We build gas cabinets for chip factories. Each process line needs a hand-set, single-stage, ultra-high-purity pressure regulator between the gas cylinder and the tool.

1. Volume is 3,000 a year. Aim for a factory cost of 250 euros each.
2. Inlet pressure is up to 240 bar, with no yielding at a 360 bar proof test.
3. The outlet is adjustable from 0 to 7 bar on a full cylinder. Left at its highest setting, it must stay below 10 bar as the cylinder empties.
4. The outlet may drift by no more than 0.5 bar for each 100 bar change at the inlet.
5. Flow coefficient Cv is at least 0.2 fully open.
6. A gloved hand sets it: no more than 2 N m, and no more than 2 bar per turn. The setting must hold when released.
7. Gases are nitrogen, argon, hydrogen and silane, with vacuum during purging. No rubber, copper alloy, grease or screw thread may touch the gas. Metal surfaces in the gas are Ra 0.25 µm or better. Helium leakage to the outside is below 1e-9 mbar l/s.
8. If the pressure-sensing element fails, gas may leave only through a 1/8 NPT female port to our vent line.
9. Ambient temperature is -20 to +65 °C.
10. It fits our existing line: a 1/2 inch metal-gasket face seal at each end, with a female swivel nut at the inlet and a male thread at the outlet, in line, 133 mm between sealing faces.
11. It bolts to a panel by two M5 screws, 36 mm apart along the flow. The port axis is 21 mm above the panel.
12. Keep it within 80 mm across the flow, 175 mm above the panel and 2.6 kg.
13. Our workshop must be able to renew the valve seat and the sensing element without cutting anything.

## Design

**What the cylinder does to the outlet**

Three demands pull against each other: flow, drift and knob torque. Cylinder pressure acts on the closed valve, so a large seat passes more gas but lets a falling cylinder disturb the outlet more. A larger sensing area hides that, but needs a stiffer push from the knob.

A sliding piston would be the cheap sensor, but its rubber ring would sit in the gas. I take a metal diaphragm. The valve is a loose poppet below its seat, closed by a small spring and by inlet pressure, and pushed open by a stem under the diaphragm.

The seat bore is 3 mm and the stem 1.6 mm, which leaves 7.07 - 2.01 = 5.06 mm² open. With a discharge coefficient of 0.7 to 0.8 that is a Cv of about 0.21 to 0.24. A 2.5 mm bore would leave 2.9 mm² and a Cv near 0.13, so it loses.

The diaphragm flexes between diameters 36 and 50, so its effective diameter is about 43 and its area 1,452 mm². Drift is the ratio of the areas: 7.07 / 1,452 gives 0.49 bar per 100 bar. An effective diameter of 42 mm would give 0.51 and miss the limit, and 30 mm would give 1.0. A 2.95 mm seat would also cure the miss but cost flow, where I have little to spare. The clamping round the diaphragm takes 29 mm of width, so the 80 mm limit would allow an effective diameter of 51. At 7.1 bar that needs about 1,640 N of spring and some 2.4 N m at the knob, which is too much.

**The spring and the hand**

The range spring has 5.8 mm wire, 31.8 mm outside diameter and a rate of 161 N/mm. Six turns of a 1.25 mm pitch compress it 7.5 mm beyond its 0.1 mm preload, to 1,224 N. On a full cylinder the poppet takes 170 N of gas force and 20 N of spring, so the outlet is 1,034 / 1,452 = 0.71 MPa, or 7.1 bar. On a nearly empty cylinder it is 8.3 bar. A bought shim under the spring button is picked to suit each spring.

One turn changes the outlet by 1.25 x 161 / 1,452, or 1.39 bar. The standard coarse M12 pitch of 1.75 would give 1.94, and a spring 4% too stiff would then miss the limit. Torque on M12 x 1.25, at a friction of 0.15, is about 1.4 N m in the thread and 0.4 at the ball end. An M20 x 1.5 screw would take 2.3 N m in the thread alone. The 2 degree lead angle holds the setting. The screw is 303 stainless and its bush brass, so they don't gall. Both are outside the gas, where brass and grease are allowed.

One idle turn below the zero setting frees the spring for certain. There the screw's collar meets the bush. At full setting the knob's hub meets it from above.

**Keeping threads out of the gas**

A valve loaded from above would need a threaded retainer in the diaphragm chamber. I load it from below. A PCTFE seat goes into a 12 mm pocket, then the poppet, its spring and a 316L spring holder. The holder's rounded shoulder seals metal to metal in a 30 degree cone on a 15.5 mm circle, and its top clamps the seat. An M22 x 1.5 plug pushes on it from outside the gas. At 50 N m the silver-plated plug gives about 18 kN, against 6.8 kN of gas at 360 bar.

The poppet's 6.5 mm head slides in the PCTFE, not on metal, and three flats let gas past. Its 110 degree cone opens about 5.1 mm² in 0.75 mm of stroke, so the diaphragm moves little. The spring plate's collar stops that stroke on the dry side, and stops the lift after 0.3 mm.

The diaphragm is 0.15 mm hard-rolled 316L with one shallow convolution, clamped on a lapped bead 0.2 mm wide. A greased M60 ring nut at 110 N m gives about 15 kN, or 440 MPa on the bead's 34 mm². If the nut bore directly on the foil it would drag it round, so a loose clamp ring lies between them. The bonnet is a separate piece screwed into the ring nut. The shim can then be changed without disturbing the foil's seal.

Three FKM O-rings close the dry spring chamber. Four breather holes in the spring plate lead a diaphragm leak to the 1/8 NPT port in the ring nut.

**Ends, weight and cost**

The inlet nut must be captive behind a collar, so the inlet gland has to be a separate piece. The outlet could be cut in one with the body, but that takes a 2.6 kg block instead of 1.3 kg of round bar. The cost aim decides: both ends are turned and butt-welded. The weld section is 12.7 by 9.4 mm, where 360 bar gives an equivalent stress at the bore of √3 x 36 x 12.7² / (12.7² - 9.4²) = 138 MPa, against 170 MPa yield for annealed 316L. Carrying the face seal's 10.2 mm bore through the weld would give 176, so the bore narrows before it. A dish round each spigot makes room for the torch.

Cost also limits 316L and electropolishing to pieces in the gas. The turned pieces outside it are 303 or brass, except the swivel nut, which is silver-plated 316. Thread reliefs on body and bonnet also hold two of the O-rings. Casting tools for so many small round parts wouldn't repay themselves at 3,000 a year. The knob and its cap are injection-moulded polyamide, with draft and cored walls. The diaphragm is blanked and pressed, and the springs are coiled with ground ends. O-rings, shim, washer and lock nut are bought.

The bonnet's neck is turned down to 40 mm. At the ring nut's 72 mm it would weigh nearly 0.6 kg more and break the mass limit. The knob's skirt then reaches down round the neck. The same 57 mm knob standing wholly above the bush would bring the height to about 190 mm.

**Putting it together**

The nut goes on the gland, and both ends are welded to the body. Seat, poppet, spring, holder and plug go in from below. From above come the body's O-ring, poppet cap, diaphragm, clamp ring, spring plate and ring nut, then range spring, shim and button. The bonnet follows with bush, screw and O-rings already in it. Knob, washer and lock nut go on, the regulator is tested, and the cap snaps in last.

**Check against the brief**

- Volume: the processes suit 3,000 a year, but machine hours are still to be worked out. Cost: not costed. Bar stock, welded ends, cheaper dry-side metals and moulded knob parts serve it, but quotes are needed to set against 250 euros.
- 240 bar and 360 bar proof: to be tested. Welds and plug hold by calculation; the seat's plastic edge is the doubt. Its crushing at 360 bar and the body's stress have to be worked out first.
- Outlet range: met, 0 to 7.1 bar on a full cylinder. Below 10 bar: met by calculation, 8.3. The outlet side bears only 10.5 bar, so the line needs its own relief valve in case the seat leaks. Whether yours has one is still to be asked.
- Drift: not shown. I calculate 0.49 against 0.5, but a seat edge crushed to 3.05 mm would use up the margin. The crushed width must be worked out and the drift measured; if it misses, the diaphragm must grow.
- Cv 0.2: not shown. My 0.21 to 0.24 leaves out the cone's 5.1 mm² in series with the bore. If each took its full pressure drop, Cv would be only about 0.15 to 0.17. Both must be calculated together and the flow measured; if it misses, the stroke must grow.
- Torque: about 1.8 N m without the stem O-ring's drag, to be tested against 2. Turn: met, 1.39 bar against 2. Holding: met by the thread's lead angle, 2 degrees against about 10 of friction.
- Gas-side materials and threads: met. Roughness and helium leakage: to be tested; the electropolishing isn't in the model yet. Vacuum: not shown. The spring plate's stop doesn't hold the foil back, so its stress there needs a sum.
- Vent: the layout leads there, but the spring chamber's pressure with the foil torn and the valve open has to be worked out. The port points wherever the tightened ring nut leaves it, so the vent pipe must be bent to suit, if you can allow that.
- Temperature: to be tested. The poppet has 0.3 mm of play in its guide, which I estimate could close to 0.1 after long use at 65 °C.
- Line and panel interfaces: met, 133, 36 and 21 mm.
- Size: met, 72 mm across (limit 80) and 157.3 mm high (limit 175) with the knob backed off. Mass: met, 2.35 kg (limit 2.6).
- Renewal: met, nothing is cut. The diaphragm is changed from above. A new seat goes in from below, but the top has to be opened as well, because the loose poppet cap is set on the stem from above.

The weakest piece is the foil. I estimate up to 750 MPa in service against 965 MPa yield, with little margin in fatigue, so its life must be shown on real units. That estimate is for an effective diameter of 42 mm. At 43 the convolution is as wide, but the flat between it and the bead is 0.5 mm narrower, so the stress must still be worked out afresh. The foil is ordered hard-rolled, with that yield certified.

design.py (build123d, millimetres) builds the pieces and their assembly, and ends with product, the parts list, where each made piece names the folder of its shop programs. Its other words: bodies: what moves as one, the first standing still; joins: how the copies of a body hold; joints: a tree, each at 0 in the pose drawn; after: joints that move first; holds_by: the pair that keeps a setting, or hand, or load; stops: copies that meet at the end of a range; followers: pushed along until they touch; springs: their two ends; order: each copy with the way it comes from, and how far; show: about six seconds of the product at work; set: formed after fitting; bends: pressed aside as the other moves; yearly: how many are made in a year; spec: the ratings, loads, sizes and flows of such a product.

FILE: design.py
"""Ultra-high-purity single-stage gas regulator, 240 bar to 0-7 bar, with 1/2 inch face-seal ends."""
from math import cos, radians, sqrt, tan

from build123d import *


EDGE, DRILL_POINT = 0.4, 118  # broken edges, and the floors of drilled holes
PITCH = 1.5  # body, plug and bonnet threads
RELIEF_W, RELIEF_OUT, RELIEF_IN = 2.65, 2.2, 0.6  # their reliefs: width, under a male and over a female thread
CORD, GLAND_OVER, PILOT_OVER, MOUTH_H, MOUTH_W = 2, 0.9, 0.7, 1, 0.55  # O-rings in the male reliefs: bore and pilot over the thread, lead-in

# Body
BODY_D, BODY_H = 64, 37.3
FOOT_D, FOOT_H, FOOT_AF = 45, 5, 36
MOUNT_D, MOUNT_GAP, MOUNT_TAP, MOUNT_CORE, MOUNT_DEPTH = 5, 36, 9, 4.2, 12  # M5 panel holes
BODY_THREAD, GROOVE_Z, BODY_TOP, BODY_RING = 60, 39, 49, 57  # M60 x 1.5, and the bore of its O-ring
LAND_Z, LAND_D, LAND_W, LAND_H, REGISTER_D = 51, 54, 0.2, 0.05, 55.8  # the lapped bead on which the diaphragm seals
SHELF_D, CHAMBER_D, CHAMBER_Z = 52, 48, 48
ORIFICE_D, WELL_D, WELL_H = 3.6, 5, 2  # from the seat up to the chamber
VALVE_D, VALVE_TOP = 14, 32
SEAL_CONE_D, SEAL_CONE_Z, SEAL_SLOPE = 20, 14.5, 30  # the cone in which the spring holder seals
PORT_Z = 21
PORT_END, INLET_D, OUTLET_D, OUTLET_Y = 13, 5, 6, -17  # gas passages
DISH_D, DISH_Y, DISH_ANGLE, WELD_Y, DISH_FILLET = 21.6, 29.3, 120, 31, 1.5  # room for the torch round each weld spigot

# Ends: face seal 1/2 male and female, 7/8-14 UNF
FACE_TO_FACE = 133
END_L = FACE_TO_FACE / 2 - WELD_Y
TUBE_D, BORE_D, GLAND_D, STUB_L = 12.7, 10.2, 15.2, 7.5
RAMP_L = 3  # leads the nut from the weld stub up on to the gland
WELD_BORE, BORE_L = 9.4, 20  # the bore is narrower at the welds than at the sealing faces
BEAD_D, BEAD_W, BEAD_H = 14.5, 2.6, 0.5
SEAL_THREAD, SEAL_PITCH, SEAL_RELIEF = 22.23, 1.814, 3.15
NOSE_D, NOSE_L, MALE_L, MALE_AF, MALE_HEX = 19.4, 4.8, 19, 23.812, 6.35
HEAD_D, HEAD_L, COLLAR_D, COLLAR_L = 18.8, 2.4, 20, 4.8
NUT_AF, NUT_L, NUT_BORE, NUT_MOUTH, NUT_ROUND = 27, 22.4, 15.5, 14.2, 3
NUT_WALL = NUT_L - NUT_MOUTH - COLLAR_L
TEST_D, TEST_Z = 1.6, 8.2  # leak-test holes
NUT_TURN = 7

# Valve: it goes in from below, and the plug's thread lies outside the gas
STROKE, OVERLIFT = 0.75, 0.3
SEAT_Z, SEAT_D, SEAT_H, SEAT_SQUEEZE = 35, 12, 9, 0.04
SEAT_BORE, SEAT_EDGE, SEAT_ANGLE, GUIDE_D = 3, 7, 118, 6.8  # sealing edge, the cone that backs it, and the poppet's guide
SEAT_PLAY, PLAY_H, RIM_BORE, RIM_H, GUIDE_TURNED = 0.2, 3, 10, 0.35, 6.9  # the seat as turned: crushing and warmth narrow its guide
STEM_D, POPPET_D, POPPET_H, POPPET_ANGLE, TAIL_D, TAIL_L = 1.6, 6.5, 7.5, 110, 4.3, 1.5
POPPET_FLATS, POPPET_AF = 3, 4.4  # gas passes along them
PAD_D, PAD_FACE, PAD_CROWN, PAD_T, PAD_H, PAD_BOSS, PAD_BORE, PAD_SOCKET = 9, 3, 35, 1.2, 3.7, 3, 1.65, 2.2  # the poppet's cap
HOLDER_FOOT, FOOT_T, FOOT_ROUND, HOLDER_D, HOLDER_BORE, WINDOW_D = 17, 4, 1.5, 11.9, 8, 6
SMALL_WIRE, SMALL_OD, SMALL_COILS, SMALL_L, SMALL_PRELOAD, NEST_D, NEST_H = 1, 6.4, 5, 10, 1.8, 6.6, 1
PLUG_THREAD, PLUG_H, PLUG_AF, PLUG_PILOT = 22, 11, 10.1, 10.3  # M22 x 1.5, for a 10 mm key
CONE_SLOPE, SEAT_SLOPE = (1 / tan(radians(angle / 2)) for angle in (POPPET_ANGLE, SEAT_ANGLE))
POPPET_Z = SEAT_Z + SEAT_EDGE - (POPPET_D - SEAT_BORE) / 2 * CONE_SLOPE - POPPET_H
POPPET_TOP = LAND_Z - PAD_H + PAD_SOCKET - POPPET_Z
SMALL_Z = POPPET_Z - SMALL_L
HOLDER_Z = SEAL_CONE_Z + ((SEAL_CONE_D - HOLDER_FOOT) / 2 + FOOT_ROUND) * tan(radians(SEAL_SLOPE)) - FOOT_ROUND / cos(radians(SEAL_SLOPE)) + FOOT_ROUND - FOOT_T
HOLDER_H, NEST_Z = SEAT_Z - HOLDER_Z, SMALL_Z - HOLDER_Z
WINDOW_Z = NEST_Z + NEST_H + WINDOW_D / 2 + EDGE

# Diaphragm and its loading
FOIL, FOIL_D, WAVE_IN, WAVE_OUT, WAVE_H = 0.15, 55.4, 36, 50, 0.65  # one convolution; its mean diameter, 43, sets the drift
BODY_CROWN, CLAMP_CROWN, PLATE_CROWN = 40, 90, 75  # radii on which the foil rolls, downward and upward
CLAMP_D, CLAMP_H, CLAMP_ROOM, CLAMP_GUIDE, CLAMP_RECESS, CLAMP_SKIRT, CLAMP_PLAY = 58, 7, 1.3, 37, 47.6, 1.8, 0.1
LEAK_D, LEAK_Z = 1.6, 5  # lead a leak at the diaphragm's rim to the vent
PLATE_D, PLATE_FACE, PLATE_FLOOR, PLATE_POCKET, COLLAR_OD, COLLAR_T = 36.6, 31.5, 2.5, 32.2, 47, 2
BREATHERS, BREATHER_D, BREATHER_CIRCLE = 4, 2, 40
SHIM_D, SHIM_BORE, SHIM_H = 28, 20, 1  # picked to suit the spring, so that the knob reaches 7 bar on a full cylinder
RANGE_WIRE, RANGE_OD, RANGE_COILS, RANGE_L, RANGE_PRELOAD = 5.8, 31.8, 3.5, 42.5, 0.1  # 161 N/mm
BUTTON_D, BUTTON_H, SPIGOT_D, SPIGOT_H, DIMPLE_H = 32.6, 2.5, 19.8, 5.5, 0.7
PLATE_Z, PLATE_H = LAND_Z + FOIL, CLAMP_H - OVERLIFT
RANGE_Z = PLATE_Z + PLATE_FLOOR
SHIM_Z = RANGE_Z + RANGE_L
BUTTON_Z = SHIM_Z + SHIM_H

# Ring nut and bonnet
RING_Z, RING_H, RING_D, RING_AF, RING_CHAMFER, RING_TURN = 38, 46.5, 72, 68, 2.2, -13
SKIRT_D, SKIRT_H = 67.5, 14.3
RING_BORE, SHOULDER_Z = 43, PLATE_Z + CLAMP_H - RING_Z
VENT_D, VENT_PITCH, VENT_CORE, VENT_TAP, VENT_Z, SPOT_D, SPOT_H = 10, 0.941, 8.7, 9, 27, 14, 0.8  # 1/8 NPT vent at the back
FLANGE_D, FLANGE_H, FLANGE_GAP = 63.4, 3, 0.3
NECK_D, NECK_FILLET = 40, 1.5
NECK_H, NECK_AF, FLAT_H, BOSS_D, BONNET_H = 25.5, 34, 7.5, 24, 36
BONNET_THREAD, BONNET_SPIGOT, SOCKET_H, BONNET_RING, BONNET_BORE, CEILING = 48, 10, 11, 45, 33, 16.5  # M48 x 1.5, and the bore of its O-ring
BONNET_Z = RING_Z + RING_H

# Adjusting screw and bush
BUSH_THREAD, BUSH_PITCH, BUSH_L, BUSH_DEPTH, BUSH_AF, BUSH_HEAD, FINE_RELIEF = 18, 1, 7, 8, 19.05, 4, 2  # M18 x 1
SCREW_D, SCREW_PITCH, TURNS, IDLE_TURNS = 12, 1.25, 6, 1  # M12 x 1.25; the idle turn frees the spring for certain
STOP_D, STOP_H, STOP_BORE, TIP_R = 15.9, 4.2, 16, 3.175  # the screw's collar is its back stop, and seals in the bonnet
STEM_RING, STEM_CORD, STEM_GROOVE, STEM_GROOVE_W = 13, 1.5, 13.6, 2
DRIVE_AF, DRIVE_D, DRIVE_H, STUD_D, STUD_PITCH, STUD_L = 7.5, 10.4, 11, 6, 1, 10.5  # a square that passes through the bush
HUB_H = DRIVE_H + 0.5  # so that the nut clamps the knob
WASHER_D, WASHER_BORE, WASHER_H, LOCK_AF, LOCK_HEX, LOCK_H = 18, 6.4, 1.6, 10, 5.2, 7
TRAVEL, IDLE = TURNS * SCREW_PITCH, IDLE_TURNS * SCREW_PITCH
BUSH_Z = BONNET_Z + BONNET_H
SCREW_Z = BUSH_Z - BUSH_L - IDLE
SCREW_L = IDLE + BUSH_L + BUSH_HEAD + TRAVEL
WASHER_Z = SCREW_Z + SCREW_L + HUB_H
TIP_Z = BUTTON_Z + BUTTON_H - DIMPLE_H + TIP_R - SCREW_Z  # centre of the ball end

# Knob and cap
KNOB_Z, KNOB_D, KNOB_H, PARTING_Z, KNOB_TURN, DRAFT = 96, 57.7, 57, 47, -36, 1
KNOB_SIDE = [(22.5, 0), (23.2, 10), (25.4, 24), (27.7, 35), (KNOB_D / 2, PARTING_Z)]
KNOB_CROWN, KNOB_FILLET = (28.3, 56.2), 2.4
FLUTES, FLUTE_R, FLUTE_FLAT, FLUTE_ROOT, FLUTE_BLEND = 6, 9, 5, 26.2, 1
THUMB_SIDE, THUMB_OFFSET = [(22.1, -1), (22.7, 14), (24.6, 26)], 7
ARCH_R, ARCH_Z, ARCH_SLOPE = 38, 23, 0.5
KNOB_BORE, KNOB_WALL, LEDGE_Z, CONE_OUT, CONE_IN, ROOT_FILLET = 41.4, 3, 22, 17.5, 13.5, 1
HUB_D, HUB_ROOT, HUB_PLAY = 16, 18, 0.05
NOTCH_W, NOTCH_H = 4, 4  # for a blade under the cap, at the back
HUB_Z = SCREW_Z + SCREW_L - KNOB_Z
CAP_D, CAP_RISE = 48.3, 3
CAP_H, CAP_WALL, CAP_PLAY, CAP_LEDGE = 3, 2, 0.2, 0.7
LEG_T, LEG_W, CATCH, CATCH_PLAY, LEAD_IN = 1.4, 10, 0.5, 0.2, 2.5  # two legs of the cap snap over the washer's rim
CAP_Z = KNOB_H - CAP_H
CATCH_Z = WASHER_Z - KNOB_Z - CAP_Z
CAP_DOME = (CAP_D**2 / 4 + CAP_RISE**2) / (2 * CAP_RISE)

UP = (Align.CENTER, Align.CENTER, Align.MIN)


def rod(d, z0, z1, mode=Mode.ADD):
    """A round step on the axis."""
    with Locations((0, 0, z0)):
        Cylinder(d / 2, z1 - z0, align=UP, mode=mode)


def bore(d, z0, z1):
    rod(d, z0, z1, Mode.SUBTRACT)


def drilled(plane, d, depth):
    """A hole into the plane that ends in the drill's point."""
    with Locations(plane):
        Cylinder(d / 2, depth, align=(Align.CENTER, Align.CENTER, Align.MAX), mode=Mode.SUBTRACT)
    with Locations(plane.offset(-depth)):
        Cone(0, d / 2, d / 2 / tan(radians(DRILL_POINT / 2)), align=(Align.CENTER, Align.CENTER, Align.MAX), mode=Mode.SUBTRACT)


def flats(af, z0, z1, start, count=2):
    """Evenly spaced flats, each af / 2 from the axis."""
    with Locations((0, 0, z0)), PolarLocations(af / 2, count, start):
        Box(af, 2 * af, z1 - z0, align=(Align.MIN, Align.CENTER, Align.MIN), mode=Mode.SUBTRACT)


def taper(d0, d1, z0, z1, mode=Mode.SUBTRACT):
    with Locations((0, 0, z0)):
        Cone(d0 / 2, d1 / 2, z1 - z0, align=UP, mode=mode)


def rims(builder, *places):
    """The round edges at each (diameter, z)."""
    rounds = builder.edges().filter_by(GeomType.CIRCLE)
    return [e for e in rounds for d, z in places if abs(2 * e.radius - d) < 1e-3 and abs(e.arc_center.Z - z) < 1e-3]


def sag(radius, run):
    """How far an arc leaves its tangent over that run."""
    return radius - sqrt(radius**2 - run**2)


def corners(af):
    return af / cos(radians(30))


def hexagon(af, z0, z1, low=2 * EDGE, high=2 * EDGE):
    """A hexagon whose corners are turned back by low and high, at 30 degrees."""
    r, slope = corners(af) / 2, tan(radians(30))
    with BuildPart() as part:
        with BuildSketch(Plane.XY.offset(z0)):
            RegularPolygon(r, 6)
        extrude(amount=z1 - z0)
        with BuildSketch(Plane.XZ):
            Polygon((0, z0), (r - low, z0), (r, z0 + low * slope), (r, z1 - high * slope), (r - high, z1), (0, z1), align=None)
        revolve(axis=Axis.Z, mode=Mode.INTERSECT)
    return part.part


def bead():
    """The round sealing bead of a face seal."""
    r, z = BEAD_D / 2, END_L - BEAD_H
    with BuildPart() as part:
        with BuildSketch(Plane.XZ):
            with BuildLine():
                arc = ThreePointArc((r - BEAD_W / 2, z), (r, END_L), (r + BEAD_W / 2, z))
                Line(arc @ 1, arc @ 0)
            make_face()
        revolve(axis=Axis.Z)
    return part.part


def port_plane(side, y):
    return Plane((0, side * y, PORT_Z), x_dir=(1, 0, 0), z_dir=(0, side, 0))


def make_body(lap=0):
    """lap: what the lathe leaves on the bead."""
    flare, slope = BODY_D / 2 - DISH_Y, tan(radians(SEAL_SLOPE))
    land, shelf_z = LAND_D / 2, LAND_Z - LAND_H
    with BuildPart() as body:
        with BuildSketch(Plane.XZ):
            with BuildLine():
                crown = RadiusArc((CHAMBER_D / 2, shelf_z - sag(BODY_CROWN, (SHELF_D - CHAMBER_D) / 2)), (SHELF_D / 2, shelf_z), BODY_CROWN)
                Polyline(crown @ 1, (land - LAND_W, shelf_z), (land, LAND_Z + lap), (land + LAND_W, LAND_Z + lap), (REGISTER_D / 2, LAND_Z - EDGE),
                         (REGISTER_D / 2, BODY_TOP), (CHAMBER_D / 2, BODY_TOP), crown @ 0)
            make_face()
        revolve(axis=Axis.Z)
        rod(BODY_THREAD, GROOVE_Z + RELIEF_W, BODY_TOP)
        rod(BODY_THREAD - RELIEF_OUT, GROOVE_Z, GROOVE_Z + RELIEF_W)
        rod(BODY_THREAD + PILOT_OVER, BODY_H, GROOVE_Z)
        rod(BODY_D, FOOT_H, BODY_H)
        rod(FOOT_D, 0, FOOT_H)
        chamfer(rims(body, (FOOT_D, 0), (BODY_D, FOOT_H), (BODY_D, BODY_H)), EDGE)
        chamfer(rims(body, (BODY_THREAD, BODY_TOP)), RELIEF_OUT / 2)
        bore(CHAMBER_D, CHAMBER_Z, BODY_TOP)
        drilled(Plane.XY.offset(CHAMBER_Z), WELL_D, WELL_H)
        bore(ORIFICE_D, 0, CHAMBER_Z)
        bore(SEAT_D, 0, SEAT_Z + SEAT_H)
        taper(VALVE_D, SEAT_D, VALVE_TOP, VALVE_TOP + (VALVE_D - SEAT_D) / 2 / slope)  # leads the seat into its pocket
        bore(VALVE_D, 0, VALVE_TOP)
        taper(SEAL_CONE_D, VALVE_D, SEAL_CONE_Z, SEAL_CONE_Z + (SEAL_CONE_D - VALVE_D) / 2 * slope)
        bore(PLUG_THREAD, 0, SEAL_CONE_Z)
        bore(PLUG_THREAD + RELIEF_IN, SEAL_CONE_Z - RELIEF_W, SEAL_CONE_Z)
        chamfer(rims(body, (PLUG_THREAD, 0)), EDGE)
        flats(FOOT_AF, 0, FOOT_H, 0)
        for side in (1, -1):
            with Locations(port_plane(side, DISH_Y)):
                Cone(DISH_D / 2, DISH_D / 2 + flare * tan(radians(DISH_ANGLE / 2)), flare, align=UP, mode=Mode.SUBTRACT)
                Cylinder(TUBE_D / 2, WELD_Y - DISH_Y, align=UP)
            floor = body.faces().filter_by(Axis.Y).sort_by_distance((0, side * DISH_Y, PORT_Z + DISH_D / 2))[0]
            fillet(floor.edges(), DISH_FILLET)
            drilled(port_plane(side, WELD_Y), WELD_BORE, WELD_Y - PORT_END)
            foot = Plane((0, side * MOUNT_GAP / 2, 0), z_dir=(0, 0, -1))
            drilled(foot, MOUNT_CORE, MOUNT_DEPTH)
            with Locations(foot):
                Hole(MOUNT_D / 2, MOUNT_TAP)
        drilled(port_plane(1, PORT_END), INLET_D, PORT_END - VALVE_D / 2 + 1)  # inlet to the valve bore
        drilled(Plane((0, OUTLET_Y, CHAMBER_Z)), OUTLET_D, CHAMBER_Z - PORT_Z)  # chamber to the outlet
    return body.part


def make_male_end():
    hex_z = END_L - MALE_L
    with BuildPart() as end:
        rod(TUBE_D, 0, hex_z)
        rod(NOSE_D, hex_z, END_L - BEAD_H)
        rod(SEAL_THREAD, hex_z + SEAL_RELIEF, END_L - NOSE_L)
        chamfer(rims(end, (SEAL_THREAD, END_L - NOSE_L)), 0.65 * SEAL_PITCH)
        chamfer(rims(end, (NOSE_D, END_L - BEAD_H)), EDGE)
        add(hexagon(MALE_AF, hex_z - MALE_HEX, hex_z))
        add(bead())
        bore(WELD_BORE, 0, END_L)
        drilled(Plane.XY.offset(END_L), BORE_D, BORE_L)
    return end.part


def make_gland():
    with BuildPart() as gland:
        rod(TUBE_D, 0, STUB_L)
        taper(TUBE_D, GLAND_D, STUB_L, STUB_L + RAMP_L, Mode.ADD)
        rod(GLAND_D, STUB_L + RAMP_L, END_L - COLLAR_L)
        rod(COLLAR_D, END_L - COLLAR_L, END_L - HEAD_L)
        rod(HEAD_D, END_L - HEAD_L, END_L - BEAD_H)
        chamfer(rims(gland, (HEAD_D, END_L - BEAD_H), (COLLAR_D, END_L - HEAD_L)), EDGE / 2)
        add(bead())
        bore(WELD_BORE, 0, END_L)
        drilled(Plane.XY.offset(END_L), BORE_D, BORE_L)
    return gland.part


def make_swivel_nut():
    with BuildPart() as nut:
        rod(NUT_AF - EDGE, 0, NUT_ROUND)
        chamfer(rims(nut, (NUT_AF - EDGE, 0)), EDGE)
        add(hexagon(NUT_AF, NUT_ROUND, NUT_L, low=(corners(NUT_AF) - NUT_AF + EDGE) / 2))
        bore(NUT_BORE, 0, NUT_WALL)
        bore(SEAL_THREAD, NUT_WALL, NUT_L)
        bore(SEAL_THREAD + RELIEF_IN, NUT_WALL, NUT_WALL + SEAL_RELIEF)
        chamfer(rims(nut, (SEAL_THREAD, NUT_L), (NUT_BORE, 0)), EDGE)
        with Locations(Plane((0, 0, TEST_Z), z_dir=(0, 1, 0))):
            Hole(TEST_D / 2)
    return nut.part


def make_plug():
    with BuildPart() as plug:
        rod(PLUG_THREAD, 0, PLUG_H)
        chamfer(rims(plug, (PLUG_THREAD, 0), (PLUG_THREAD, PLUG_H)), RELIEF_OUT / 2)
        bore(PLUG_PILOT, 0, PLUG_H)
        with BuildSketch():
            RegularPolygon(corners(PLUG_AF) / 2, 6)
        extrude(amount=PLUG_H, mode=Mode.SUBTRACT)
    return plug.part


def make_spring_holder():
    """The round shoulder of its foot seals in the body's cone, and its top clamps the seat."""
    with BuildPart() as holder:
        rod(HOLDER_FOOT, 0, FOOT_T)
        rod(HOLDER_D, FOOT_T, HOLDER_H)
        fillet(rims(holder, (HOLDER_FOOT, FOOT_T)), FOOT_ROUND)
        bore(HOLDER_BORE, NEST_Z + NEST_H, HOLDER_H)
        bore(NEST_D, NEST_Z, HOLDER_H)
        chamfer(rims(holder, (HOLDER_FOOT, 0), (HOLDER_D, HOLDER_H)), EDGE / 2)
        with Locations(Plane((0, 0, WINDOW_Z), z_dir=(1, 0, 0))):
            Hole(WINDOW_D / 2)
    return holder.part


def make_poppet():
    with BuildPart() as poppet:
        rod(TAIL_D, -TAIL_L, 0)
        rod(POPPET_D, 0, POPPET_H)
        taper(POPPET_D, STEM_D, POPPET_H, POPPET_H + (POPPET_D - STEM_D) / 2 * CONE_SLOPE, Mode.ADD)
        rod(STEM_D, POPPET_H, POPPET_TOP)
        chamfer(rims(poppet, (STEM_D, POPPET_TOP)), EDGE / 4)
        chamfer(rims(poppet, (TAIL_D, -TAIL_L)), EDGE)
        flats(POPPET_AF, 0, POPPET_TOP, 0, POPPET_FLATS)
    return poppet.part


def make_poppet_cap():
    """It spreads the stem's load when a vacuum draws the foil down."""
    r = PAD_D / 2
    with BuildPart() as pad:
        with BuildSketch(Plane.XZ) as section:
            with BuildLine():
                crown = RadiusArc((PAD_FACE / 2, 0), (r, -sag(PAD_CROWN, r - PAD_FACE / 2)), PAD_CROWN)
                Polyline(crown @ 1, (r, -PAD_T), (0, -PAD_T), (0, 0), crown @ 0)
            make_face()
            fillet(section.vertices().sort_by_distance(crown @ 1)[0], EDGE)
        revolve(axis=Axis.Z)
        rod(PAD_BOSS, -PAD_H, -PAD_T)
        bore(PAD_BORE, -PAD_H, PAD_SOCKET - PAD_H)
    return pad.part


def make_seat(crushed=True):
    """It is turned with a proud rim; the spring holder crushes that flat, and the seat then fills its bore."""
    d, foot, guide_d = (SEAT_D, 0, GUIDE_D) if crushed else (SEAT_D - SEAT_PLAY, -RIM_H, GUIDE_TURNED)
    top, guide = SEAT_H + SEAT_SQUEEZE, SEAT_EDGE - (guide_d - SEAT_BORE) / 2 * SEAT_SLOPE
    with BuildPart() as seat:
        rod(d, foot, PLAY_H)
        if not crushed:
            taper(d, SEAT_D, PLAY_H - EDGE, PLAY_H, Mode.ADD)
        rod(SEAT_D, PLAY_H, top)
        bore(RIM_BORE, -RIM_H, 0)
        bore(guide_d, 0, guide)
        taper(guide_d, SEAT_BORE, guide, SEAT_EDGE)
        bore(SEAT_BORE, 0, top)
        chamfer(rims(seat, (SEAT_D, top), (guide_d, 0)), EDGE / 2)
    return seat.part


def foil_face(lift, r_out):
    """The diaphragm's underside (lift 0) or top (lift FOIL), from the axis outward: flat, a wave of three arcs, flat."""
    quarter, mid = (WAVE_OUT - WAVE_IN) / 8, (WAVE_OUT + WAVE_IN) / 4
    r = (quarter**2 + WAVE_H**2 / 4) / WAVE_H
    x, z = quarter * (1 + lift / r), WAVE_H / 2 + lift * (1 - WAVE_H / 2 / r)
    with BuildLine() as line:
        Line((0, lift), (WAVE_IN / 2, lift))
        RadiusArc((WAVE_IN / 2, lift), (mid - x, z), lift - r)
        RadiusArc((mid - x, z), (mid + x, z), lift + r)
        RadiusArc((mid + x, z), (WAVE_OUT / 2, lift), lift - r)
        Line((WAVE_OUT / 2, lift), (r_out, lift))
    return line.edges()


def make_diaphragm():
    r = FOIL_D / 2
    with BuildPart() as diaphragm:
        with BuildSketch(Plane.XZ):
            with BuildLine():
                add(foil_face(0, r) + foil_face(FOIL, r))
                Line((0, 0), (0, FOIL))
                Line((r, 0), (r, FOIL))
            make_face()
        revolve(axis=Axis.Z)
    return diaphragm.part


def make_clamp_ring():
    """Its skirt centres it and the foil on the body."""
    land, r, skirt = LAND_D / 2, WAVE_OUT / 2, REGISTER_D + CLAMP_PLAY
    with BuildPart() as ring:
        with BuildSketch(Plane.XZ):
            with BuildLine():
                crown = RadiusArc((land, 0), (r, sag(CLAMP_CROWN, land - r)), CLAMP_CROWN)
                Polyline(crown @ 1, (r - EDGE, CLAMP_ROOM), (0, CLAMP_ROOM), (0, CLAMP_H), (CLAMP_D / 2, CLAMP_H), (CLAMP_D / 2, -CLAMP_SKIRT),
                         (skirt / 2, -CLAMP_SKIRT), (skirt / 2, 0), crown @ 0)
            make_face()
        revolve(axis=Axis.Z)
        bore(CLAMP_GUIDE, CLAMP_ROOM, CLAMP_H)
        bore(CLAMP_RECESS, PLATE_H - COLLAR_T - STROKE, CLAMP_H)
        chamfer(rims(ring, (CLAMP_D, CLAMP_H), (CLAMP_GUIDE, CLAMP_ROOM), (skirt, -CLAMP_SKIRT)), EDGE)
        with Locations(Plane((0, 0, LEAK_Z), z_dir=(0, 1, 0))):
            Hole(LEAK_D / 2)
    return ring.part


def make_spring_plate():
    """Its collar stops the stroke on the clamp ring, and the lift under the ring nut."""
    r, rise = PLATE_D / 2, sag(PLATE_CROWN, (WAVE_IN - PLATE_FACE) / 2)
    with BuildPart() as plate:
        with BuildSketch(Plane.XZ):
            with BuildLine():
                crown = RadiusArc((PLATE_FACE / 2, 0), (WAVE_IN / 2, rise), -PLATE_CROWN)
                Polyline(crown @ 1, (r, rise + WAVE_H), (r, PLATE_H), (0, PLATE_H), (0, 0), crown @ 0)
            make_face()
        revolve(axis=Axis.Z)
        rod(COLLAR_OD, PLATE_H - COLLAR_T, PLATE_H)
        bore(PLATE_POCKET, PLATE_FLOOR, PLATE_H)
        chamfer(rims(plate, (COLLAR_OD, PLATE_H), (PLATE_POCKET, PLATE_H)), EDGE)
        with Locations((0, 0, PLATE_H)), PolarLocations(BREATHER_CIRCLE / 2, BREATHERS):
            Hole(BREATHER_D / 2)  # lead to the vent, even with the collar against the ring nut
    return plate.part


def make_spring_button():
    with BuildPart() as button:
        rod(SPIGOT_D, -SPIGOT_H, 0)
        rod(BUTTON_D, 0, BUTTON_H)
        chamfer(rims(button, (SPIGOT_D, -SPIGOT_H), (BUTTON_D, 0), (BUTTON_D, BUTTON_H)), EDGE)
        with Locations((0, 0, BUTTON_H - DIMPLE_H)):
            Sphere(TIP_R, align=UP, mode=Mode.SUBTRACT)
    return button.part


def tube(outer, inner, length):
    with BuildPart() as part:
        rod(outer, 0, length)
        bore(inner, 0, length)
    return part.part


def make_poppet_spring():
    return tube(SMALL_OD, SMALL_OD - 2 * SMALL_WIRE, SMALL_L)


def make_range_spring():
    return tube(RANGE_OD, RANGE_OD - 2 * RANGE_WIRE, RANGE_L)


def make_ring_nut():
    seat_z, socket = RING_H - FLANGE_H, FLANGE_D + 2 * FLANGE_GAP
    floor_z, step = seat_z - SOCKET_H, (RING_D - SKIRT_D) / 2
    with BuildPart() as ring:
        rod(SKIRT_D, 0, SKIRT_H)
        with Locations((0, 0, SKIRT_H)):
            Cone(SKIRT_D / 2, RING_D / 2, step, align=UP)
        rod(RING_D, SKIRT_H + step, RING_H)
        chamfer(rims(ring, (RING_D, RING_H)), RING_CHAMFER)
        bore(RING_BORE, 0, RING_H)
        bore(BODY_THREAD, 0, SHOULDER_Z)
        bore(BODY_THREAD + RELIEF_IN, SHOULDER_Z - RELIEF_W, SHOULDER_Z)
        bore(BONNET_THREAD, floor_z, seat_z)
        bore(BONNET_THREAD + RELIEF_IN, floor_z, floor_z + RELIEF_W)
        for d, mouth_z, way in ((BODY_THREAD + GLAND_OVER, 0, 1), (BONNET_THREAD + GLAND_OVER, seat_z, -1)):  # bores for the O-rings
            with Locations(Plane((0, 0, mouth_z), z_dir=(0, 0, way))):
                Cylinder(d / 2, MOUTH_H + RELIEF_W, align=UP, mode=Mode.SUBTRACT)
                Cone(d / 2 + MOUTH_W, d / 2, MOUTH_H, align=UP, mode=Mode.SUBTRACT)
        bore(socket, seat_z, RING_H)
        chamfer(rims(ring, (SKIRT_D, 0)), EDGE)
        chamfer(rims(ring, (socket, RING_H)), EDGE / 2)
        flats(RING_AF, 0, RING_H, 90)
        with Locations(Plane((RING_D / 2, 0, VENT_Z), z_dir=(1, 0, 0))):
            CounterBoreHole(VENT_CORE / 2, SPOT_D / 2, SPOT_H, RING_D / 2)
            Hole(VENT_D / 2, VENT_TAP)  # tapers 1:16 from 10.24 at the mouth; drawn at its mean
    return ring.part


def make_bonnet():
    bottom, groove_top, socket_z = -FLANGE_H - BONNET_SPIGOT, -FLANGE_H - MOUTH_H, BONNET_H - BUSH_DEPTH
    with BuildPart() as bonnet:
        rod(BONNET_THREAD, bottom, groove_top - RELIEF_W)
        rod(BONNET_THREAD - RELIEF_OUT, groove_top - RELIEF_W, groove_top)
        rod(BONNET_THREAD + PILOT_OVER, groove_top, -FLANGE_H)
        rod(FLANGE_D, -FLANGE_H, 0)
        rod(NECK_D, 0, NECK_H)
        rod(BOSS_D, NECK_H, BONNET_H)
        fillet(rims(bonnet, (NECK_D, 0)), NECK_FILLET)
        bore(BONNET_BORE, bottom, CEILING)
        taper(STOP_BORE + 2 * EDGE, STOP_BORE, CEILING, CEILING + 2 * EDGE)  # lead-in for the stem's O-ring
        bore(STOP_BORE, CEILING, BONNET_H)
        bore(BUSH_THREAD, socket_z, BONNET_H)
        bore(BUSH_THREAD + RELIEF_IN, socket_z, socket_z + FINE_RELIEF)
        chamfer(rims(bonnet, (BONNET_THREAD, bottom), (BONNET_BORE, bottom), (NECK_D, NECK_H)), RELIEF_OUT / 2)
        chamfer(rims(bonnet, (BOSS_D, BONNET_H), (BUSH_THREAD, BONNET_H), (FLANGE_D, -FLANGE_H)), EDGE)
        chamfer(rims(bonnet, (FLANGE_D, 0)), EDGE / 2)
        flats(NECK_AF, NECK_H - FLAT_H, NECK_H, 0)
    return bonnet.part


def make_bush():
    with BuildPart() as bush:
        rod(BUSH_THREAD, -BUSH_L, -FINE_RELIEF)
        rod(BUSH_THREAD - 1.5 * BUSH_PITCH, -FINE_RELIEF, 0)
        chamfer(rims(bush, (BUSH_THREAD, -BUSH_L)), 0.75 * BUSH_PITCH)
        add(hexagon(BUSH_AF, 0, BUSH_HEAD))
        bore(SCREW_D, -BUSH_L, BUSH_HEAD)
        chamfer(rims(bush, (SCREW_D, -BUSH_L), (SCREW_D, BUSH_HEAD)), EDGE / 2)
    return bush.part


def make_adjusting_screw():
    stud_z, land = SCREW_L + DRIVE_H, (STOP_H - STEM_GROOVE_W) / 2
    with BuildPart() as screw:
        with Locations((0, 0, TIP_Z)):
            Sphere(TIP_R, arc_size2=0, align=(Align.CENTER, Align.CENTER, Align.MAX))
        rod(2 * TIP_R, TIP_Z, -STOP_H)
        rod(STOP_D, -STOP_H, land - STOP_H)
        rod(STEM_GROOVE, land - STOP_H, -land)
        rod(STOP_D, -land, 0)
        rod(SCREW_D - 1.5 * SCREW_PITCH, 0, FINE_RELIEF)
        rod(SCREW_D, FINE_RELIEF, SCREW_L - EDGE)
        taper(SCREW_D, DRIVE_D, SCREW_L - EDGE, SCREW_L, Mode.ADD)
        rod(DRIVE_D, SCREW_L, stud_z)
        rod(STUD_D, stud_z, stud_z + STUD_L)
        chamfer(rims(screw, (STUD_D, stud_z + STUD_L)), 0.7 * STUD_PITCH)
        chamfer(rims(screw, (STOP_D, -STOP_H), (STOP_D, 0)), EDGE / 2)
        flats(DRIVE_AF, SCREW_L, stud_z, 0, 4)
    return screw.part


def thumb_rest():
    """What is scooped from the knob's skirt under one arch."""
    with BuildPart() as scoop:
        with Locations(Plane((KNOB_D / 4, 0, ARCH_Z - ARCH_R), z_dir=(1, 0, 0))):
            Cone(ARCH_R - ARCH_SLOPE * KNOB_D / 8, ARCH_R + ARCH_SLOPE * KNOB_D / 8, KNOB_D / 4, align=UP)
        with BuildSketch(Plane.XZ):
            with BuildLine():
                side = ThreePointArc(*THUMB_SIDE)
                Polyline(side @ 1, (-THUMB_OFFSET, THUMB_SIDE[-1][1]), (-THUMB_OFFSET, THUMB_SIDE[0][1]), side @ 0)
            make_face()
        revolve(axis=Axis((-THUMB_OFFSET, 0, 0), (0, 0, 1)), mode=Mode.SUBTRACT)
    return scoop.part


def flute():
    """A finger groove, drafted both ways from the parting."""
    with BuildPart() as groove:
        with BuildSketch(Plane.XY.offset(PARTING_Z)):
            SlotCenterToCenter(FLUTE_FLAT, 2 * FLUTE_R, rotation=90)
        extrude(amount=PARTING_Z, both=True, taper=-DRAFT)
    return groove.part


def make_knob():
    lean, mouth = tan(radians(DRAFT)), CAP_D / 2 + CAP_PLAY
    hub_top, web_top, floor = HUB_Z + HUB_H, HUB_Z + KNOB_WALL, LEDGE_Z + KNOB_WALL
    with BuildPart() as knob:
        with BuildSketch(Plane.XZ) as outline:
            with BuildLine():
                Spline(*KNOB_SIDE, tangents=[(0.05, 1), (0.02, 1)])
                Polyline(KNOB_SIDE[-1], KNOB_CROWN, (mouth, KNOB_H), (0, KNOB_H), (0, 0), KNOB_SIDE[0])
            make_face()
            fillet(outline.vertices().sort_by_distance((*KNOB_CROWN, 0))[0], KNOB_FILLET)
        revolve(axis=Axis.Z)
        with PolarLocations(FLUTE_ROOT + FLUTE_R, FLUTES):
            add(flute(), mode=Mode.SUBTRACT)
        fillet(knob.edges(Select.NEW), FLUTE_BLEND)
        with PolarLocations(0, 2):
            add(thumb_rest(), mode=Mode.SUBTRACT)
        with BuildSketch(Plane.XZ) as cores:  # cored from below round the bonnet, and from above under the cap
            ledge, roof = (KNOB_BORE / 2 - 0.6 * LEDGE_Z * lean, LEDGE_Z), (CONE_IN, HUB_Z)  # less draft here, to clear the neck
            hub_root, trough = (HUB_ROOT / 2, web_top), [(CONE_OUT + 2, floor), (mouth - 2, floor)]
            Polygon((0, 0), (KNOB_BORE / 2, 0), ledge, (CONE_OUT, LEDGE_Z), roof, (0, HUB_Z), align=None)
            Polygon((0, hub_top), (HUB_D / 2, hub_top), hub_root, (CONE_IN + 2, web_top), *trough, (mouth - 1, HUB_Z),
                    (mouth - CAP_LEDGE, CAP_Z), (mouth, CAP_Z), (mouth + CAP_H * lean, KNOB_H), (0, KNOB_H), align=None)
            fillet([cores.vertices().sort_by_distance((*p, 0))[0] for p in (ledge, roof, hub_root, *trough)], ROOT_FILLET)
        revolve(axis=Axis.Z, mode=Mode.SUBTRACT)
        with BuildSketch(Plane.XY.offset(hub_top)):
            RectangleRounded(DRIVE_AF + HUB_PLAY, DRIVE_AF + HUB_PLAY, EDGE / 2)
        extrude(amount=-HUB_H, taper=-DRAFT / 2, mode=Mode.SUBTRACT)
        with BuildSketch(Plane.XY.offset(KNOB_H - NOTCH_H)), PolarLocations(FLUTE_ROOT, 1, 360 / FLUTES):
            Rectangle(4 * KNOB_WALL, NOTCH_W)
        extrude(amount=NOTCH_H, taper=-2 * DRAFT, mode=Mode.SUBTRACT)
    return knob.part


def catch_groove():
    """The washer's room between the cap's legs: ramps of 45 degrees draw the cap down, and let it be prised off."""
    r, top = WASHER_D / 2 + CATCH_PLAY, CATCH_Z + WASHER_H + CATCH_PLAY
    with BuildPart() as groove:
        with BuildSketch(Plane.XZ):
            Polygon((0, CATCH_Z - LEG_T), (WASHER_D / 2 - LEG_T, CATCH_Z - LEG_T), (r, CATCH_Z + CATCH_PLAY), (r, top), (r - LEG_T, top + LEG_T), (0, top + LEG_T), align=None)
            mirror(about=Plane.YZ)
        extrude(amount=CAP_D, both=True)
    return groove.part


def make_cap():
    r, lean, eaves = CAP_D / 2, CAP_H * tan(radians(DRAFT)), (CAP_D / 2 - CAP_WALL, CAP_H - CAP_WALL / 1.5)
    leg_x, tip = WASHER_D / 2 - CATCH, CATCH_Z - CATCH - LEAD_IN
    with BuildPart() as cap:
        with BuildSketch(Plane.XZ) as section:
            with BuildLine():
                wall = Polyline((r, CAP_H), (r - lean, 0), (r - CAP_WALL + lean, 0), eaves)
                outer = RadiusArc((0, CAP_H + CAP_RISE), wall @ 0, CAP_DOME)
                inner = RadiusArc((0, CAP_H + CAP_RISE - CAP_WALL), eaves, CAP_DOME)
                Line(outer @ 0, inner @ 0)
            make_face()
            fillet(section.vertices().sort_by_distance((*eaves, 0))[0], ROOT_FILLET)
        revolve(axis=Axis.Z)
        with BuildSketch(Plane.XY.offset(tip)):
            with PolarLocations(leg_x + LEG_T / 2, 2):
                Rectangle(LEG_T, LEG_W)
        extrude(amount=CAP_H + CAP_RISE - CAP_WALL - tip, taper=-0.6 * DRAFT)
        taper(WASHER_D + 2 * CAP_PLAY, 2 * (leg_x - CAP_PLAY), tip, tip + LEAD_IN)
        add(catch_groove(), mode=Mode.SUBTRACT)
    return cap.part


def make_washer():
    return tube(WASHER_D, WASHER_BORE, WASHER_H)


def make_shim():
    return tube(SHIM_D, SHIM_BORE, SHIM_H)


def o_ring(inside, cord):
    with BuildPart() as ring:
        Torus((inside + cord) / 2, cord / 2)
    return ring.part


def make_lock_nut():
    with BuildPart() as nut:
        add(hexagon(LOCK_AF, 0, LOCK_HEX))
        rod(LOCK_AF - 2 * EDGE, 0, LOCK_H)
        bore(STUD_D, 0, LOCK_H)
    return nut.part


def level(z, turn=0):
    return Location((0, 0, z), (0, 0, turn))


NUT_Y = FACE_TO_FACE / 2 + NUT_MOUTH - NUT_L

if __name__ == "__main__":
    assembly = Compound(children=[
        level(0) * make_body(),  # Body-1
        Location(port_plane(-1, WELD_Y)) * Rot(0, 0, 30) * make_male_end(),  # Male end-1
        Location(port_plane(1, WELD_Y)) * make_gland(),  # Gland-1
        Location(port_plane(1, NUT_Y)) * Rot(0, 0, -60 - NUT_TURN) * make_swivel_nut(),  # Swivel nut-1
        level(SEAT_Z) * make_seat(),  # Seat-1
        level(POPPET_Z) * make_poppet(),  # Poppet-1
        level(SMALL_Z) * make_poppet_spring(),  # Poppet spring-1
        level(HOLDER_Z) * make_spring_holder(),  # Spring holder-1
        level(HOLDER_Z - PLUG_H) * make_plug(),  # Plug-1
        level(LAND_Z) * make_poppet_cap(),  # Poppet cap-1
        level(LAND_Z) * make_diaphragm(),  # Diaphragm-1
        level(PLATE_Z) * make_spring_plate(),  # Spring plate-1
        level(PLATE_Z) * make_clamp_ring(),  # Clamp ring-1
        level(GROOVE_Z + RELIEF_W / 2) * o_ring(BODY_RING, CORD),  # Body O-ring-1
        level(RING_Z, RING_TURN) * make_ring_nut(),  # Ring nut-1
        level(RANGE_Z) * make_range_spring(),  # Range spring-1
        level(SHIM_Z) * make_shim(),  # Shim-1
        level(BUTTON_Z) * make_spring_button(),  # Spring button-1
        level(BONNET_Z) * make_bonnet(),  # Bonnet-1
        level(BONNET_Z - FLANGE_H - MOUTH_H - RELIEF_W / 2) * o_ring(BONNET_RING, CORD),  # Bonnet O-ring-1
        level(BUSH_Z) * make_bush(),  # Bush-1
        level(SCREW_Z, KNOB_TURN) * make_adjusting_screw(),  # Adjusting screw-1
        level(SCREW_Z - STOP_H / 2) * o_ring(STEM_RING, STEM_CORD),  # Stem O-ring-1
        level(KNOB_Z, KNOB_TURN) * make_knob(),  # Knob-1
        level(WASHER_Z) * make_washer(),  # Washer-1
        level(WASHER_Z + WASHER_H) * make_lock_nut(),  # Lock nut-1
        level(KNOB_Z + CAP_Z) * make_cap(),  # Cap-1
    ])


def made(name, material, finish, **more):
    return {name: {"folder": name.lower().replace(" ", "_"), "material": material, "finish": finish, **more}}


def thread(male, d, pitch, z0, z1):
    return {"male": male, "d": d, "pitch": pitch, "from": [0, 0, z0], "to": [0, 0, z1]}


def seal(name, inside, cord):
    return {name: {"bought": f"ORING {inside}x{cord}", "finish": "black rubber", "material": "rubber FKM"}}


def one_by_one(*copies, travel, way=1):
    return [{"put": [copy], "from": [0, 0, way], "travel": travel} for copy in copies]


WETTED, DRY, BRASS, STEEL, BLUE = "stainless steel 316L", "stainless steel 303", "brass C360", "stainless steel", "#0a2c96 plastic"
DOWN, WIDE_OPEN = [0, 0, -1], 3 * 360  # three turns open the valve fully against 240 bar
NUT_SLIDE = NUT_Y - DISH_Y - (NUT_AF - 3 * EDGE - DISH_D) / 2 / tan(radians(DISH_ANGLE / 2))  # back to the dish

product = {
    "name": "UHP gas pressure regulator",
    "yearly": 3000,
    "pieces": {
        **made("Body", WETTED, STEEL, threads=[thread(True, BODY_THREAD, PITCH, GROOVE_Z + RELIEF_W, BODY_TOP),
               thread(False, PLUG_THREAD, PITCH, 0, SEAL_CONE_Z - RELIEF_W)]),
        **made("Male end", WETTED, STEEL, threads=[thread(True, SEAL_THREAD, SEAL_PITCH, END_L - MALE_L + SEAL_RELIEF, END_L - NOSE_L)]),
        **made("Gland", WETTED, STEEL),
        **made("Swivel nut", "stainless steel 316", STEEL, threads=[thread(False, SEAL_THREAD, SEAL_PITCH, NUT_WALL + SEAL_RELIEF, NUT_L)]),  # silver-plated against galling: all over, not just in the thread
        **made("Plug", DRY, STEEL, threads=[thread(True, PLUG_THREAD, PITCH, 0, PLUG_H)]),  # silver-plated, so that it needs no grease
        **made("Spring holder", WETTED, STEEL),
        **made("Poppet spring", WETTED, STEEL),  # hard-drawn wire
        **made("Poppet", WETTED, STEEL),
        **made("Seat", "PCTFE", "white plastic", set=True),
        **made("Poppet cap", WETTED, STEEL),
        **made("Diaphragm", WETTED, STEEL, flexible=True),  # ordered as hard-rolled foil, with a certified yield of 965 MPa or more
        **made("Spring plate", BRASS, "brass"),
        **made("Clamp ring", DRY, STEEL),
        **made("Ring nut", DRY, STEEL, threads=[thread(False, BODY_THREAD, PITCH, MOUTH_H + RELIEF_W, SHOULDER_Z - RELIEF_W),
               thread(False, BONNET_THREAD, PITCH, RING_H - FLANGE_H - SOCKET_H + RELIEF_W, RING_H - FLANGE_H - MOUTH_H - RELIEF_W)]),
        **made("Range spring", "stainless steel 304", STEEL),
        **made("Spring button", BRASS, "brass"),
        **made("Bonnet", DRY, STEEL, threads=[thread(True, BONNET_THREAD, PITCH, -FLANGE_H - BONNET_SPIGOT, -FLANGE_H - MOUTH_H - RELIEF_W),
               thread(False, BUSH_THREAD, BUSH_PITCH, BONNET_H - BUSH_DEPTH + FINE_RELIEF, BONNET_H)]),
        **made("Bush", BRASS, "brass", threads=[thread(True, BUSH_THREAD, BUSH_PITCH, -BUSH_L, -FINE_RELIEF),
               thread(False, SCREW_D, SCREW_PITCH, -BUSH_L, BUSH_HEAD)]),
        **made("Adjusting screw", DRY, STEEL, threads=[thread(True, SCREW_D, SCREW_PITCH, FINE_RELIEF, SCREW_L),
               thread(True, STUD_D, STUD_PITCH, SCREW_L + DRIVE_H + 1.5, SCREW_L + DRIVE_H + STUD_L)]),
        **made("Knob", "PA6", BLUE),
        **made("Cap", "PA6", BLUE),
        **seal("Body O-ring", BODY_RING, CORD),  # these three close the spring chamber, so that a leak leaves only by the vent
        **seal("Bonnet O-ring", BONNET_RING, CORD),
        **seal("Stem O-ring", STEM_RING, STEM_CORD),
        "Shim": {"bought": "shim ring DIN 988, 20 x 28 x 1", "finish": STEEL, "material": "stainless steel 304"},
        "Washer": {"bought": "large washer ISO 7093 M6, 6.4 x 18 x 1.6", "finish": STEEL, "material": "stainless steel 304"},
        "Lock nut": {"bought": "ISO7040 M6", "finish": STEEL, "material": "stainless steel 304"},
    },
    "bodies": {
        "frame": ["Body-1"],
        "knob": ["Adjusting screw-1", "Stem O-ring-1", "Knob-1", "Washer-1", "Lock nut-1", "Cap-1"],
        "button": ["Spring button-1", "Shim-1"],
        "diaphragm": ["Spring plate-1", "Diaphragm-1"],
        "poppet": ["Poppet-1", "Poppet cap-1"],
        "nut": ["Swivel nut-1"],
    },
    "joins": [  # plug 50 N m; ring nut 110, thread and shoulder greased; bonnet 60 and bush 20, with thread locker that is not listed
        ["Male end-1", "Body-1", "weld"],  # TIG butt welds without filler; their beads aren't drawn
        ["Gland-1", "Body-1", "weld"],
        ["Cap-1", "Washer-1", "snap"],
    ],
    "joints": [
        {"name": "set", "type": "screw", "on": "frame", "moves": "knob", "at": [0, 0, BUSH_Z], "axis": DOWN, "pitch": SCREW_PITCH, "range": [-360 * IDLE_TURNS, 360 * TURNS],
         "holds_by": ["Adjusting screw-1", "Bush-1"]},  # the range spring loads a greased, self-locking thread
        {"name": "button", "type": "slide", "on": "frame", "moves": "button", "at": [0, 0, BUTTON_Z], "axis": DOWN, "range": [0, TRAVEL]},
        {"name": "diaphragm", "type": "slide", "on": "frame", "moves": "diaphragm", "at": [0, 0, PLATE_Z], "axis": DOWN, "range": [-OVERLIFT, STROKE],
         "after": {"set": WIDE_OPEN}, "holds_by": "load"},
        {"name": "poppet", "type": "slide", "on": "frame", "moves": "poppet", "at": [0, 0, POPPET_Z], "axis": DOWN, "range": [0, STROKE]},
        {"name": "swivel", "type": "turn-slide", "on": "frame", "moves": "nut", "at": [0, NUT_Y, PORT_Z], "axis": [0, -1, 0], "range": [0, NUT_SLIDE], "holds_by": "hand"},
    ],
    "stops": [
        {"joint": "set", "at": -360 * IDLE_TURNS, "between": ["Adjusting screw-1", "Bush-1"]},
        {"joint": "set", "at": 360 * TURNS, "between": ["Knob-1", "Bush-1"]},
        {"joint": "diaphragm", "at": -OVERLIFT, "between": ["Spring plate-1", "Ring nut-1"]},
        {"joint": "diaphragm", "at": STROKE, "between": ["Spring plate-1", "Clamp ring-1"]},
        {"joint": "poppet", "at": 0, "between": ["Poppet-1", "Seat-1"]},
        {"joint": "swivel.slide", "at": 0, "between": ["Swivel nut-1", "Gland-1"]},
        {"joint": "swivel.slide", "at": NUT_SLIDE, "between": ["Swivel nut-1", "Body-1"]},
    ],
    "followers": [
        {"joint": "button", "between": ["Spring button-1", "Adjusting screw-1"], "toward": -1},
        {"joint": "poppet", "between": ["Poppet cap-1", "Diaphragm-1"], "toward": -1},
    ],
    "bends": [["Diaphragm-1", "Body-1"], ["Diaphragm-1", "Clamp ring-1"]],  # these clamp its rim fast, and only its centre moves
    "springs": [
        {"copy": "Range spring-1", "from": ["diaphragm", [0, 0, RANGE_Z]], "to": ["button", [0, 0, SHIM_Z]]},
        {"copy": "Poppet spring-1", "from": ["frame", [0, 0, SMALL_Z]], "to": ["poppet", [0, 0, POPPET_Z]]},
    ],
    "order": [
        {"put": ["Body-1"]},
        {"put": ["Male end-1"], "from": [0, -1, 0], "travel": 20},
        {"group": "inlet", "steps": [{"put": ["Gland-1"]}, {"put": ["Swivel nut-1"], "from": [0, -1, 0], "travel": 55}]},
        {"put": ["@inlet"], "from": [0, 1, 0], "travel": 20},
        *one_by_one("Seat-1", "Poppet-1", "Poppet spring-1", "Spring holder-1", "Plug-1", travel=55, way=-1),
        *one_by_one("Body O-ring-1", "Poppet cap-1", "Diaphragm-1", "Clamp ring-1", "Spring plate-1", "Ring nut-1", "Range spring-1", "Shim-1", "Spring button-1", travel=45),
        {"group": "stem", "steps": [{"put": ["Adjusting screw-1"]}, *one_by_one("Stem O-ring-1", travel=15, way=-1)]},
        {"group": "top", "steps": [{"put": ["Bonnet-1"]}, *one_by_one("Bush-1", travel=15), *one_by_one("Bonnet O-ring-1", "@stem", travel=85, way=-1)]},
        *one_by_one("@top", "Knob-1", "Washer-1", "Lock nut-1", "Cap-1", travel=60),
    ],
    "show": [
        {"move": {"set": WIDE_OPEN, "diaphragm": STROKE}, "seconds": 1},
        {"move": {"set": 360 * TURNS, "diaphragm": STROKE / 2}, "seconds": 2.5},
        {"move": {"set": 0, "diaphragm": 0}, "seconds": 2.5},
    ],
    "spec": {
        "mates": [["Male end-1", "face seal 1/2 male", [0, -FACE_TO_FACE / 2, PORT_Z], [0, -1, 0]],
                  ["Gland-1", "face seal 1/2 female", [0, FACE_TO_FACE / 2, PORT_Z], [0, 1, 0]],
                  ["Body-1", "M5"], ["Body-1", f"holes {MOUNT_GAP}"], ["Ring nut-1", "1/8 NPT"]],
        "wetted": ["Body-1", "Male end-1", "Gland-1", "Spring holder-1", "Poppet spring-1", "Poppet-1", "Seat-1", "Poppet cap-1", "Diaphragm-1"],
        "meets": ["N2", "Ar", "H2", "SiH4"], "bar": 240, "range_c": [-20, 65],
        # 240 bar reach as far as the seat; behind it 7 bar are set, and body, diaphragm and outlet bear 10.5
        "flows": [{"of": "nitrogen", "bar": 240, "in": [0, 64, PORT_Z], "out": [0, -64, PORT_Z], "open": {"set": WIDE_OPEN, "diaphragm": STROKE}, "shut": {"set": 0, "diaphragm": 0}, "bore": 2.5}],
        "size": [RING_D, None, 156], "grams": 2350,
        "work": [{"drive": "set", "by": "hand", "out": "button", "travel": TRAVEL, "newtons": 1220}],
        "loads": [{"in": "Gland-1", "bar": 240}, {"in": "Body-1", "bar": 240}, {"joint": "set", "newton_metres": 5}],
    },
}
